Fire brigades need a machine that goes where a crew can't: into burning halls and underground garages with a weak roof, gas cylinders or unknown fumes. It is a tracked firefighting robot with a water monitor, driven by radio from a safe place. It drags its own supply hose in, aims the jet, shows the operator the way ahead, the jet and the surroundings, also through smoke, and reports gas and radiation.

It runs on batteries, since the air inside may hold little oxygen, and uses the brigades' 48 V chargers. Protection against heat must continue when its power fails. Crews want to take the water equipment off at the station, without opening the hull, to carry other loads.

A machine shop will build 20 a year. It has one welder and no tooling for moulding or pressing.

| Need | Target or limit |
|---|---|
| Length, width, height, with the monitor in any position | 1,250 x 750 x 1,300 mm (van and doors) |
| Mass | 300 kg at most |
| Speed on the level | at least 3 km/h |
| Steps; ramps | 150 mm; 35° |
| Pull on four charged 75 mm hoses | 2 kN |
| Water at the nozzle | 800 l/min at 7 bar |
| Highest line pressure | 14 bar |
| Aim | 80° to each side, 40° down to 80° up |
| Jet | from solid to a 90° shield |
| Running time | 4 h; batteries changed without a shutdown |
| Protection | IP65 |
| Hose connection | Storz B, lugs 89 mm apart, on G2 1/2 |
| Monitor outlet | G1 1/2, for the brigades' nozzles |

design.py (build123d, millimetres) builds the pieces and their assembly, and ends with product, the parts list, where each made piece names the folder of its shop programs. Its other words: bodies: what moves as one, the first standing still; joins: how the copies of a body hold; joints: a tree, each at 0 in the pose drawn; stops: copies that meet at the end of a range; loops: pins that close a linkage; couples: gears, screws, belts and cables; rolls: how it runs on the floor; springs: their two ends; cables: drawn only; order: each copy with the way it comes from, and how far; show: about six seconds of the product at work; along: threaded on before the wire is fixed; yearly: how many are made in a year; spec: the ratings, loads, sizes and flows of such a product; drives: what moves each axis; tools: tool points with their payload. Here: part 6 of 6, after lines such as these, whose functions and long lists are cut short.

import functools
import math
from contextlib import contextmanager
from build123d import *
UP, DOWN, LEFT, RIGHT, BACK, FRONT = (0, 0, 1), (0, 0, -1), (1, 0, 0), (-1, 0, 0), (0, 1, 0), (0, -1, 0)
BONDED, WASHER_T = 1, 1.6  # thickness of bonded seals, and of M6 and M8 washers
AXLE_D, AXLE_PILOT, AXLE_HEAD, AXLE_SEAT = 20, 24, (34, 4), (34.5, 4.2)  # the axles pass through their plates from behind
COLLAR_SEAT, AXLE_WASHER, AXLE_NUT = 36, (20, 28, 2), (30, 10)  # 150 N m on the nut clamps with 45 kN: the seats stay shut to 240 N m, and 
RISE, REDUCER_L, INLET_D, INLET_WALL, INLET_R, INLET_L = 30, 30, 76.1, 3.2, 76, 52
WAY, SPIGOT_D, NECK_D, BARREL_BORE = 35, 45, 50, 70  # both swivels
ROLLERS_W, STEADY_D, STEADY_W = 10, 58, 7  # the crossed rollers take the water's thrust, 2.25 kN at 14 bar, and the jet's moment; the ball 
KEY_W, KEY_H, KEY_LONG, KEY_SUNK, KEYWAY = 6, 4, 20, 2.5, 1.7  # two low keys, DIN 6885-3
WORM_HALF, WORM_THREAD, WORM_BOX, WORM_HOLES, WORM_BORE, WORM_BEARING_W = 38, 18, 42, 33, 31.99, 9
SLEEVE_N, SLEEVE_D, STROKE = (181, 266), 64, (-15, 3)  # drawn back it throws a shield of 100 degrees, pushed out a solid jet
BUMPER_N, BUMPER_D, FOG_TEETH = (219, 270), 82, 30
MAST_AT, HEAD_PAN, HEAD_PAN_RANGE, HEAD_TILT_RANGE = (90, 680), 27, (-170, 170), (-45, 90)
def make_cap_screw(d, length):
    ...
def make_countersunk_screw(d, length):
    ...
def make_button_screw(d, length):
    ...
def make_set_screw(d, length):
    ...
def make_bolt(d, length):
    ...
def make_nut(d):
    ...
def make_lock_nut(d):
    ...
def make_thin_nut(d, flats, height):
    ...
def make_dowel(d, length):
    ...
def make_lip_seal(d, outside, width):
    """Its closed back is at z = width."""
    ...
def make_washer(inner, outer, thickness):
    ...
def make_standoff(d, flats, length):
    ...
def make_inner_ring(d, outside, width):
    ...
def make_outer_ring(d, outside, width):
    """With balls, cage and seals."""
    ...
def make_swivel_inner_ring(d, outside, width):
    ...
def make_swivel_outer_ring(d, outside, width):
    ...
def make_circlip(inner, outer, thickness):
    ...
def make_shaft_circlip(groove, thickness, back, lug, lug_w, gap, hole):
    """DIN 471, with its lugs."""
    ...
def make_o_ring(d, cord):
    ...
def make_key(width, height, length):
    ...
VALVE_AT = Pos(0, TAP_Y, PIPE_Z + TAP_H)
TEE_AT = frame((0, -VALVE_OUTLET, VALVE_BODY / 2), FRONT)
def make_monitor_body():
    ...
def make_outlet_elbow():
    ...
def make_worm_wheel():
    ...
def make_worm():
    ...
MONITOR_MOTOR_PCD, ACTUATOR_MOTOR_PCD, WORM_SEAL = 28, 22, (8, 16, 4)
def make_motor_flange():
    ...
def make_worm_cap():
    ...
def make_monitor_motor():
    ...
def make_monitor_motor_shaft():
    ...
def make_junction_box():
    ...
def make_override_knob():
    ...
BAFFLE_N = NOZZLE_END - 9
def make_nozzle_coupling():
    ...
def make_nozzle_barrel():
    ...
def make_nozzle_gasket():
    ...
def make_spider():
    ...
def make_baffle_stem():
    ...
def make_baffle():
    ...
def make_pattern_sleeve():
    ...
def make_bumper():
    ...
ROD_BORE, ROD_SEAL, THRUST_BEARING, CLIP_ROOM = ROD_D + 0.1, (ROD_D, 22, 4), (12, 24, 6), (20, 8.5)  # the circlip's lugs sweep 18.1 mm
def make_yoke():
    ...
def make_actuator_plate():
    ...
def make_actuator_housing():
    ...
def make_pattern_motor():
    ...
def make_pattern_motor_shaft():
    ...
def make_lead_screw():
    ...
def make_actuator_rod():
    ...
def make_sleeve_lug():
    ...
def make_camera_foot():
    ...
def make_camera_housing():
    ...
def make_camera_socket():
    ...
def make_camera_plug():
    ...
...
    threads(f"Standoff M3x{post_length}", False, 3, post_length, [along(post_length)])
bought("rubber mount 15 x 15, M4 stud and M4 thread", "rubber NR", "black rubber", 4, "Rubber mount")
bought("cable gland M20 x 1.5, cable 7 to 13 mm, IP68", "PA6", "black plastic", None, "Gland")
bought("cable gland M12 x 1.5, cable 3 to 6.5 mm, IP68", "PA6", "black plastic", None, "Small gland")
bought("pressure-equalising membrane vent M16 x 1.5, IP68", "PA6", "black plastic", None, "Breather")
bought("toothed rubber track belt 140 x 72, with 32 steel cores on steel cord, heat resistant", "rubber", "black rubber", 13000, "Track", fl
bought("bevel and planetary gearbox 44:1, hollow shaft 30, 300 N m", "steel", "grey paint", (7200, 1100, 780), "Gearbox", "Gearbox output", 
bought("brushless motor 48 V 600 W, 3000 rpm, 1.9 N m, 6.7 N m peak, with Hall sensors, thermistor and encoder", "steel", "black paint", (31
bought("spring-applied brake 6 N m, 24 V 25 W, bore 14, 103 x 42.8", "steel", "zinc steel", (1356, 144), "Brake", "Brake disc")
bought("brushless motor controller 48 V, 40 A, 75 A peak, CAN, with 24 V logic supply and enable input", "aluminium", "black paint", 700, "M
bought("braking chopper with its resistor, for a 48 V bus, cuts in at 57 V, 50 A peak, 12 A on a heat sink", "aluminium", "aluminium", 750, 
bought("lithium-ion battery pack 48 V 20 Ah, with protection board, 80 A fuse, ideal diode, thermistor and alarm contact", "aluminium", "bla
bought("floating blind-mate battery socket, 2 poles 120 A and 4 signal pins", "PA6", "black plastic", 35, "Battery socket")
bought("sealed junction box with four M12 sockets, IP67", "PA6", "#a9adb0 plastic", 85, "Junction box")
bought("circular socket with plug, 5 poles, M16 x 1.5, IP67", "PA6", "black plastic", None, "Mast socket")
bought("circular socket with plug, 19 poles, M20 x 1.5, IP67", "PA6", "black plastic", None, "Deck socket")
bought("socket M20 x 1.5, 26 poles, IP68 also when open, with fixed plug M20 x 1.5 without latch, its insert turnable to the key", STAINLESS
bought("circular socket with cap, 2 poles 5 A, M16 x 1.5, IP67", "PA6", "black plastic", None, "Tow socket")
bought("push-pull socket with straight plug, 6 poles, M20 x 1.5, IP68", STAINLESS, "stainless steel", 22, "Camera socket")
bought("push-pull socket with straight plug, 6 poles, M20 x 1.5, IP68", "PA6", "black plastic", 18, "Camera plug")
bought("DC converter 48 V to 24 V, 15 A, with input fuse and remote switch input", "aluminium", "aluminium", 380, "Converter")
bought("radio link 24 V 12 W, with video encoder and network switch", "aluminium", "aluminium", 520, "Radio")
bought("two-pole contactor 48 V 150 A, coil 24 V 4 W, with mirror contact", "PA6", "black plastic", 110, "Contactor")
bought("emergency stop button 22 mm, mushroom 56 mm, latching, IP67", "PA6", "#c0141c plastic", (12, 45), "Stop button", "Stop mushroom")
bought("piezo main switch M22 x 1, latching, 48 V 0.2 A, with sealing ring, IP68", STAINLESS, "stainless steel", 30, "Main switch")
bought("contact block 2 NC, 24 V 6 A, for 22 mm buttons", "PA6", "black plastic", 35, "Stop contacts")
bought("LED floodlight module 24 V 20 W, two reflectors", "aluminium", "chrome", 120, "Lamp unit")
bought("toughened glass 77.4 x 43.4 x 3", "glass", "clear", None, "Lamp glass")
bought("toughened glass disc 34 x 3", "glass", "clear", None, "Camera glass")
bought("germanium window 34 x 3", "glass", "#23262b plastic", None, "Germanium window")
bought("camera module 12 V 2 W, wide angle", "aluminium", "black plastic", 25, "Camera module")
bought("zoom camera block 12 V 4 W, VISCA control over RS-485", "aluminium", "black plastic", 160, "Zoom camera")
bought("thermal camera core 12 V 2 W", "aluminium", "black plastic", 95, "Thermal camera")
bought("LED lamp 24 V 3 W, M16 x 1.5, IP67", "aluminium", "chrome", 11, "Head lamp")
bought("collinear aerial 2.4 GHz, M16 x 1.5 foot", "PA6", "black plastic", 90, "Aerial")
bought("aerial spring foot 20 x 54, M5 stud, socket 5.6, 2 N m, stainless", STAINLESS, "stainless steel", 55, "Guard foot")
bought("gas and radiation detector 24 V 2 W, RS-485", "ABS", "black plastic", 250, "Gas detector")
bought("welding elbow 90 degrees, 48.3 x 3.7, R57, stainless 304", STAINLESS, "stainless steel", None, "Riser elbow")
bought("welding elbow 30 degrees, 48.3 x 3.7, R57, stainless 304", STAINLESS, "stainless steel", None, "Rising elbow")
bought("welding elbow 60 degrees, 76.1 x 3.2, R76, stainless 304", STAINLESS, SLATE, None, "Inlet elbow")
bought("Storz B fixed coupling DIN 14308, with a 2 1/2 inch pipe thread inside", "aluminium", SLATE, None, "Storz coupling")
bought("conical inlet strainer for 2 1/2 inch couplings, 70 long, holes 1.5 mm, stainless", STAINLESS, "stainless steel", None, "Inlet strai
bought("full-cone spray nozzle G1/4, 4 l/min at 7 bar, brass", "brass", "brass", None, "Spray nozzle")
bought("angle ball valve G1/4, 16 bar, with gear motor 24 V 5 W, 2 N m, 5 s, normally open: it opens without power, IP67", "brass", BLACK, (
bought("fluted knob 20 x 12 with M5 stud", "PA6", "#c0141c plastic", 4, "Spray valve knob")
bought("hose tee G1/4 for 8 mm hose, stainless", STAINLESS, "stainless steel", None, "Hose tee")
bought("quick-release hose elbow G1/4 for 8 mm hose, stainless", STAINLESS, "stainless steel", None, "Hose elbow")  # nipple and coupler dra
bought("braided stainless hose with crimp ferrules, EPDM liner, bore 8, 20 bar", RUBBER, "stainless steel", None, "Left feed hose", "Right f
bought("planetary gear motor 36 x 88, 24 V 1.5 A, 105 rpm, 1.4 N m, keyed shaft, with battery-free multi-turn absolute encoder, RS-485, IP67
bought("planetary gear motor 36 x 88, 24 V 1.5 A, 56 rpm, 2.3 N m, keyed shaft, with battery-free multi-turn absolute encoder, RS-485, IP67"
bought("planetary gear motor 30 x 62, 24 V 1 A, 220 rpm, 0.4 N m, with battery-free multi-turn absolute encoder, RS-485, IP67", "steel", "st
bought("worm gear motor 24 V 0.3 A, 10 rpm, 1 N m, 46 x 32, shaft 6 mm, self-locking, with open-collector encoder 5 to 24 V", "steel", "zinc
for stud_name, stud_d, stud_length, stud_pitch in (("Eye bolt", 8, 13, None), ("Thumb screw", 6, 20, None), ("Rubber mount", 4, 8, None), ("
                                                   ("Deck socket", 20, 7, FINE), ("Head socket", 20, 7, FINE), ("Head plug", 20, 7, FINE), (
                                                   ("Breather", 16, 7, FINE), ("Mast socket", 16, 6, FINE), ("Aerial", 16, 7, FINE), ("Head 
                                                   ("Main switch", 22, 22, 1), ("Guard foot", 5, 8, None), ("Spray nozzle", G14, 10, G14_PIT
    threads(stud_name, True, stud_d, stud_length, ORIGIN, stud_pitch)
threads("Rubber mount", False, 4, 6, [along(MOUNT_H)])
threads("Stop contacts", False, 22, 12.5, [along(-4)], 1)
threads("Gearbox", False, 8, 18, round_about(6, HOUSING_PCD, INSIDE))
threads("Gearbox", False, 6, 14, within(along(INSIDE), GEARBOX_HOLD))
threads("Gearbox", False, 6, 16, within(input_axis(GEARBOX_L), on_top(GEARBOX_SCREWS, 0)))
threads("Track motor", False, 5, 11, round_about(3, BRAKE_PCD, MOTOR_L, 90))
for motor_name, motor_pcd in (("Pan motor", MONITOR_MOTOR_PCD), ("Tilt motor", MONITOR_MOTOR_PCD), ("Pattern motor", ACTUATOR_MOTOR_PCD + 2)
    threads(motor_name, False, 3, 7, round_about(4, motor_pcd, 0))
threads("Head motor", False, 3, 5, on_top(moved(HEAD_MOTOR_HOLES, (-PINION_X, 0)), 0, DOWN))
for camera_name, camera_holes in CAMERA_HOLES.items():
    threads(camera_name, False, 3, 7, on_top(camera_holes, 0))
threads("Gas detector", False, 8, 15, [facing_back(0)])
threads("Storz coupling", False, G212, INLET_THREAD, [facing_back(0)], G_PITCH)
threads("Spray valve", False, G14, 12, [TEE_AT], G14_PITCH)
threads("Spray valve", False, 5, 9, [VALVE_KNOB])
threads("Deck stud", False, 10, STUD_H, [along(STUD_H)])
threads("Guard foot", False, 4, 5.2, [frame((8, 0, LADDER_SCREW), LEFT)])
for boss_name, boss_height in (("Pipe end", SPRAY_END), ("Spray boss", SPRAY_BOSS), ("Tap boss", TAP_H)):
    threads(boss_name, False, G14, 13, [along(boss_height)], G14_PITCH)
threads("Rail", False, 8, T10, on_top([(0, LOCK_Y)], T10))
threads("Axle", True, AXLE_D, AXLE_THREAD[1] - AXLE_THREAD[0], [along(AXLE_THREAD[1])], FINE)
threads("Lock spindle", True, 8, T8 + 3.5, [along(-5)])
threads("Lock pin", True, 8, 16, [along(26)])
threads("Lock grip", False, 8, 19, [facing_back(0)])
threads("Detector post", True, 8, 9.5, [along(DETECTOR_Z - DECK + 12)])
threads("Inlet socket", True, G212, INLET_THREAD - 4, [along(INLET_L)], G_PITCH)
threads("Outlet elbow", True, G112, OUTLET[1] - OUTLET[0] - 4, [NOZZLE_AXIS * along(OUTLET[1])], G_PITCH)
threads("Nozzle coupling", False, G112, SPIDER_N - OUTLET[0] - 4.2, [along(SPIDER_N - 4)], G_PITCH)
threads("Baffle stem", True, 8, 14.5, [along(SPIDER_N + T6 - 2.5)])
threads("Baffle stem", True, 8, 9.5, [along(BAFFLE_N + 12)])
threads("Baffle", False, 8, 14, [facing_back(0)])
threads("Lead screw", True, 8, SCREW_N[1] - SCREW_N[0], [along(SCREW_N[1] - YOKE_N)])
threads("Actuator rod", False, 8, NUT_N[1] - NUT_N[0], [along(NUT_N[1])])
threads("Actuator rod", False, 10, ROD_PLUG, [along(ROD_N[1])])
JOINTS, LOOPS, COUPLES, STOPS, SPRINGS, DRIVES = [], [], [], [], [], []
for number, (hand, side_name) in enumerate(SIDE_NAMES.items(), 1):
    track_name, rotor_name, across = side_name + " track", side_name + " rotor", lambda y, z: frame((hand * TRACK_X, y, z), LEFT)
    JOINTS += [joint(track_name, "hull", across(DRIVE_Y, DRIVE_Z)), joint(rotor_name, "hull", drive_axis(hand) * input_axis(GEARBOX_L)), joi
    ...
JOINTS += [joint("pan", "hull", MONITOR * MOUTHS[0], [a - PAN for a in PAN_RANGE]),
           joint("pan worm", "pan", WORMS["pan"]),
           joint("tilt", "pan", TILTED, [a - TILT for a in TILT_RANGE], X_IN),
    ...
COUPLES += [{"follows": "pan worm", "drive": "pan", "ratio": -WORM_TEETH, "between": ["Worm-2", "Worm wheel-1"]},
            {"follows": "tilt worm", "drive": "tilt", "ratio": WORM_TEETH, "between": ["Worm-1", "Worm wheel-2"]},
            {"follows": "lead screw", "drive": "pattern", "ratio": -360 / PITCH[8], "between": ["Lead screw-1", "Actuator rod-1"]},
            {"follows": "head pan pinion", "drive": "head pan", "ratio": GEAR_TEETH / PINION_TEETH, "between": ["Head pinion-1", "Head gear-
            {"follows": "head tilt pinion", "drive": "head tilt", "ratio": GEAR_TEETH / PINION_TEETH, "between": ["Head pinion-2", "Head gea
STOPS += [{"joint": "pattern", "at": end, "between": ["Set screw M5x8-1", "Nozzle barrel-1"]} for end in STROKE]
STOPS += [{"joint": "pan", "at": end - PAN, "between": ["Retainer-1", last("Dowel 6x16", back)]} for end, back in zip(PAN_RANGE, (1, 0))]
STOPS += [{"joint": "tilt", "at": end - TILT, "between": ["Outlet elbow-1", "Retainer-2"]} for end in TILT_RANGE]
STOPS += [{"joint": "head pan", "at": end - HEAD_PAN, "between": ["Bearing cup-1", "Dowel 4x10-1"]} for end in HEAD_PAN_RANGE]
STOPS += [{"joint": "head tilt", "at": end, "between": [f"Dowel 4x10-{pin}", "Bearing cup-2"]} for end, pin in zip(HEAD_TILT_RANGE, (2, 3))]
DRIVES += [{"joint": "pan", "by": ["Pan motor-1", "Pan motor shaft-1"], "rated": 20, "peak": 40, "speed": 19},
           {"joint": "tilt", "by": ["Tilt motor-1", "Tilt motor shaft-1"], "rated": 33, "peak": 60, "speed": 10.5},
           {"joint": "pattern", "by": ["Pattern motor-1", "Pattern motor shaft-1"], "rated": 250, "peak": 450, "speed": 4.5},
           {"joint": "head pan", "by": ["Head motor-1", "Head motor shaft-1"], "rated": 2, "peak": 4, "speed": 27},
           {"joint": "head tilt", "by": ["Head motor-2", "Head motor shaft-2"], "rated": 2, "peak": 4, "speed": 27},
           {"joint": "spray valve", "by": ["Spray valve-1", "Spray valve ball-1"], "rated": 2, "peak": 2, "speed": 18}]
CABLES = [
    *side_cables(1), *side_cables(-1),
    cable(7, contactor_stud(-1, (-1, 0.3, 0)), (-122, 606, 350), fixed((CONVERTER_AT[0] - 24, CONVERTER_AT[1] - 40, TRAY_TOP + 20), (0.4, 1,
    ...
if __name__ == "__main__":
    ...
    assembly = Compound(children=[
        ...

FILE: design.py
        *copies("Bearing 6809 inner ring", make_swivel_inner_ring(SPIGOT_D, STEADY_D, STEADY_W)),  # Bearing 6809 inner ring
        *copies("Bearing 6809 outer ring", make_swivel_outer_ring(SPIGOT_D, STEADY_D, STEADY_W)),  # Bearing 6809 outer ring
        *copies("Swivel key", make_key(KEY_W, KEY_H, KEY_LONG)),  # Swivel key
        *copies("Worm wheel", make_worm_wheel()),  # Worm wheel
        *copies("Snap ring", make_circlip(43.5, 48.1, 1.5)),  # Snap ring
        *copies("Pressure seal", make_o_ring(42, 2)),  # Pressure seal
        *copies("Monitor body", make_monitor_body()),  # Monitor body
        *copies("Tilt motor", make_monitor_motor()),  # Tilt motor
        *copies("Tilt motor shaft", make_monitor_motor_shaft()),  # Tilt motor shaft
        *copies("Motor flange", make_motor_flange()),  # Motor flange
        *copies("Bearing 7002 inner ring", make_inner_ring(15, 32, WORM_BEARING_W)),  # Bearing 7002 inner ring
        *copies("Bearing 7002 outer ring", make_outer_ring(15, 32, WORM_BEARING_W)),  # Bearing 7002 outer ring
        *copies("Worm", make_worm()),  # Worm
        *copies("Worm cap", make_worm_cap()),  # Worm cap
        *copies("Worm seal", make_lip_seal(*WORM_SEAL)),  # Worm seal
        *copies("Pan motor", make_monitor_motor()),  # Pan motor
        *copies("Pan motor shaft", make_monitor_motor_shaft()),  # Pan motor shaft
        *copies("Override knob", make_override_knob()),  # Override knob
        *copies("Nozzle coupling", make_nozzle_coupling()),  # Nozzle coupling
        *copies("Coupling seal", make_o_ring(45, 2)),  # Coupling seal
        *copies("Junction box", make_junction_box()),  # Junction box
        *copies("Outlet elbow", make_outlet_elbow()),  # Outlet elbow
        *copies("Nozzle barrel", make_nozzle_barrel()),  # Nozzle barrel
        *copies("Baffle stem", make_baffle_stem()),  # Baffle stem
        *copies("Spider", make_spider()),  # Spider
        *copies("Nozzle gasket", make_nozzle_gasket()),  # Nozzle gasket
        *copies("Baffle", make_baffle()),  # Baffle
        *copies("Yoke", make_yoke()),  # Yoke
        *copies("Pattern motor", make_pattern_motor()),  # Pattern motor
        *copies("Pattern motor shaft", make_pattern_motor_shaft()),  # Pattern motor shaft
        *copies("Actuator plate", make_actuator_plate()),  # Actuator plate
        *copies("Lead screw", make_lead_screw()),  # Lead screw
        *copies("Bearing 6901 inner ring", make_inner_ring(*THRUST_BEARING)),  # Bearing 6901 inner ring
        *copies("Bearing 6901 outer ring", make_outer_ring(*THRUST_BEARING)),  # Bearing 6901 outer ring
        *copies("Screw circlip", make_shaft_circlip(11.5, 1, 1.8, 3.3, 3.4, 3.3, 1.7)),  # Screw circlip
        *copies("Rod seal", make_lip_seal(*ROD_SEAL)),  # Rod seal
        *copies("Camera socket", make_camera_socket()),  # Camera socket
        *copies("Camera plug", make_camera_plug()),  # Camera plug
        *copies("Actuator housing", make_actuator_housing()),  # Actuator housing
        *copies("Camera housing", make_camera_housing()),  # Camera housing
        *copies("Camera foot", make_camera_foot()),  # Camera foot
        *copies("Sleeve seal", make_o_ring(47, 2)),  # Sleeve seal
        *copies("Pattern sleeve", make_pattern_sleeve()),  # Pattern sleeve
        *copies("Sleeve lug", make_sleeve_lug()),  # Sleeve lug
        *copies("Bumper", make_bumper()),  # Bumper
        *copies("Actuator rod", make_actuator_rod()),  # Actuator rod
        *copies("Bolt M10x100", make_bolt(10, 100)),  # Bolt M10x100
        *copies("Bolt M12x30", make_bolt(12, 30)),  # Bolt M12x30
        *copies("Bolt M12x35", make_bolt(12, 35)),  # Bolt M12x35
        *copies("Bolt M12x90", make_bolt(12, 90)),  # Bolt M12x90
        *copies("Bolt M16x110", make_bolt(16, 110)),  # Bolt M16x110
        *copies("Button screw M3x8", make_button_screw(3, 8)),  # Button screw M3x8
        *copies("Button screw M3x10", make_button_screw(3, 10)),  # Button screw M3x10
        *copies("Button screw M3x12", make_button_screw(3, 12)),  # Button screw M3x12
        *copies("Cap screw M3x6", make_cap_screw(3, 6)),  # Cap screw M3x6
        *copies("Cap screw M3x8", make_cap_screw(3, 8)),  # Cap screw M3x8
        *copies("Cap screw M3x10", make_cap_screw(3, 10)),  # Cap screw M3x10
        *copies("Cap screw M3x12", make_cap_screw(3, 12)),  # Cap screw M3x12
        *copies("Cap screw M3x14", make_cap_screw(3, 14)),  # Cap screw M3x14
        *copies("Cap screw M3x16", make_cap_screw(3, 16)),  # Cap screw M3x16
        *copies("Cap screw M3x25", make_cap_screw(3, 25)),  # Cap screw M3x25
        *copies("Cap screw M4x8", make_cap_screw(4, 8)),  # Cap screw M4x8
        *copies("Cap screw M4x10", make_cap_screw(4, 10)),  # Cap screw M4x10
        *copies("Cap screw M4x12", make_cap_screw(4, 12)),  # Cap screw M4x12
        *copies("Cap screw M4x14", make_cap_screw(4, 14)),  # Cap screw M4x14
        *copies("Cap screw M4x16", make_cap_screw(4, 16)),  # Cap screw M4x16
        *copies("Cap screw M4x25", make_cap_screw(4, 25)),  # Cap screw M4x25
        *copies("Cap screw M4x30", make_cap_screw(4, 30)),  # Cap screw M4x30
        *copies("Cap screw M5x10", make_cap_screw(5, 10)),  # Cap screw M5x10
        *copies("Cap screw M5x12", make_cap_screw(5, 12)),  # Cap screw M5x12
        *copies("Cap screw M5x16", make_cap_screw(5, 16)),  # Cap screw M5x16
        *copies("Cap screw M5x20", make_cap_screw(5, 20)),  # Cap screw M5x20
        *copies("Cap screw M5x25", make_cap_screw(5, 25)),  # Cap screw M5x25
        *copies("Cap screw M5x45", make_cap_screw(5, 45)),  # Cap screw M5x45
        *copies("Cap screw M5x50", make_cap_screw(5, 50)),  # Cap screw M5x50
        *copies("Cap screw M6x20", make_cap_screw(6, 20)),  # Cap screw M6x20
        *copies("Cap screw M6x40", make_cap_screw(6, 40)),  # Cap screw M6x40
        *copies("Cap screw M8x20", make_cap_screw(8, 20)),  # Cap screw M8x20
        *copies("Cap screw M8x25", make_cap_screw(8, 25)),  # Cap screw M8x25
        *copies("Cap screw M8x40", make_cap_screw(8, 40)),  # Cap screw M8x40
        *copies("Cap screw M8x45", make_cap_screw(8, 45)),  # Cap screw M8x45
        *copies("Cap screw M8x60", make_cap_screw(8, 60)),  # Cap screw M8x60
        *copies("Cap screw M8x70", make_cap_screw(8, 70)),  # Cap screw M8x70
        *copies("Cap screw M8x75", make_cap_screw(8, 75)),  # Cap screw M8x75
        *copies("Cap screw M10x25", make_cap_screw(10, 25)),  # Cap screw M10x25
        *copies("Cap screw M10x30", make_cap_screw(10, 30)),  # Cap screw M10x30
        *copies("Countersunk screw M3x10", make_countersunk_screw(3, 10)),  # Countersunk screw M3x10
        *copies("Countersunk screw M3x12", make_countersunk_screw(3, 12)),  # Countersunk screw M3x12
        *copies("Countersunk screw M3x16", make_countersunk_screw(3, 16)),  # Countersunk screw M3x16
        *copies("Countersunk screw M4x12", make_countersunk_screw(4, 12)),  # Countersunk screw M4x12
        *copies("Countersunk screw M4x14", make_countersunk_screw(4, 14)),  # Countersunk screw M4x14
        *copies("Countersunk screw M4x16", make_countersunk_screw(4, 16)),  # Countersunk screw M4x16
        *copies("Countersunk screw M4x25", make_countersunk_screw(4, 25)),  # Countersunk screw M4x25
        *copies("Countersunk screw M4x30", make_countersunk_screw(4, 30)),  # Countersunk screw M4x30
        *copies("Countersunk screw M5x16", make_countersunk_screw(5, 16)),  # Countersunk screw M5x16
        *copies("Countersunk screw M5x20", make_countersunk_screw(5, 20)),  # Countersunk screw M5x20
        *copies("Countersunk screw M5x30", make_countersunk_screw(5, 30)),  # Countersunk screw M5x30
        *copies("Countersunk screw M6x30", make_countersunk_screw(6, 30)),  # Countersunk screw M6x30
        *copies("Dowel 4x10", make_dowel(4, 10)),  # Dowel 4x10
        *copies("Dowel 6x16", make_dowel(6, 16)),  # Dowel 6x16
        *copies("Set screw M3x3", make_set_screw(3, 3)),  # Set screw M3x3
        *copies("Set screw M3x5", make_set_screw(3, 5)),  # Set screw M3x5
        *copies("Set screw M4x4", make_set_screw(4, 4)),  # Set screw M4x4
        *copies("Set screw M4x5", make_set_screw(4, 5)),  # Set screw M4x5
        *copies("Set screw M5x8", make_set_screw(5, 8)),  # Set screw M5x8
        *copies("Set screw M6x8", make_set_screw(6, 8)),  # Set screw M6x8
        *copies("Set screw M10x10", make_set_screw(10, 10)),  # Set screw M10x10
        *copies("Lock nut M8", make_lock_nut(8)),  # Lock nut M8
        *copies("Lock nut M10", make_lock_nut(10)),  # Lock nut M10
        *copies("Nut M12", make_nut(12)),  # Nut M12
        *copies("Standoff M3x10", make_standoff(3, 5.5, 10)),  # Standoff M3x10
        *copies("Standoff M3x20", make_standoff(3, 5.5, 20)),  # Standoff M3x20
        *copies("Thin nut M20x1.5", make_thin_nut(AXLE_D, *AXLE_NUT)),  # Thin nut M20x1.5
        *copies("Washer M6", make_washer(6.4, 12, WASHER_T)),  # Washer M6
        *copies("Washer M8", make_washer(8.4, 16, WASHER_T)),  # Washer M8
        *copies("Washer M10", make_washer(10.5, 20, 2)),  # Washer M10
    ])

product = {
    "name": "Tracked firefighting robot with water monitor",
    "yearly": 20,
    "pieces": PIECES,
    "bodies": BODIES,
    "joins": JOINS,
    "joints": JOINTS,
    "loops": LOOPS,
    "stops": STOPS,
    "springs": SPRINGS,
    "couples": COUPLES,
    "drives": DRIVES,
    "rolls": {"along": list(FRONT), "wheels": [["left track", "Sprocket-1"], ["right track", "Sprocket-2"]]},
    "tools": [{"on": "Baffle-1", "at": point(NOZZLE * along(BUMPER_N[1])), "payload_kg": 0.5}],  # the water in the nozzle
    "cables": CABLES,
    "order": STEPS[0],
    "show": [{"move": {"roll": 400, "head pan": -HEAD_PAN}, "seconds": 1.5},
             {"move": {"pan": 70, "tilt": 25, "head pan": 20, "head tilt": 25}, "seconds": 1.5},
             {"move": {"pattern": STROKE[0], "spray valve": 90}, "light": True, "seconds": 1},
             {"move": {"pan": -40, "tilt": -15, "head pan": -90, "head tilt": -15}, "seconds": 1.5},
             {"move": {"pan": 0, "tilt": 0, "pattern": 0, "spray valve": 0, "head pan": 0, "head tilt": 0}, "seconds": 1}],
    "spec": {"grams": 270000, "volts": 48, "ip": 65, "run_hours": 4,
             "mates": [["Inlet socket-1", "G2 1/2"], ["Outlet elbow-1", "G1 1/2"]],
             # 800 l/min needs as much as the nozzle's ring gap; the supply is opened and shut at the pump
             "flows": [{"of": "water", "bar": 10, "in": point(SOCKET_AT * along(INLET_L)), "out": point(NOZZLE * Pos(0, 14, BAFFLE_N - 10)), "bore": 22},
                       {"of": "water", "bar": 10, "in": point(SOCKET_AT * along(INLET_L)), "out": point(VALVE_AT * TEE_AT * along(5)), "open": {"spray valve": 90}, "shut": {"spray valve": 0}, "bore": 5}],
             "loads": [{"on": "Nozzle barrel-1", "newtons": 500, "way": heading(NOZZLE, DOWN)},  # the jet's recoil
                       {"on": "Storz coupling-1", "newtons": 2000, "way": list(BACK)},  # four charged hoses in tow
                       {"in": "Monitor body-1", "bar": 14}]},
}
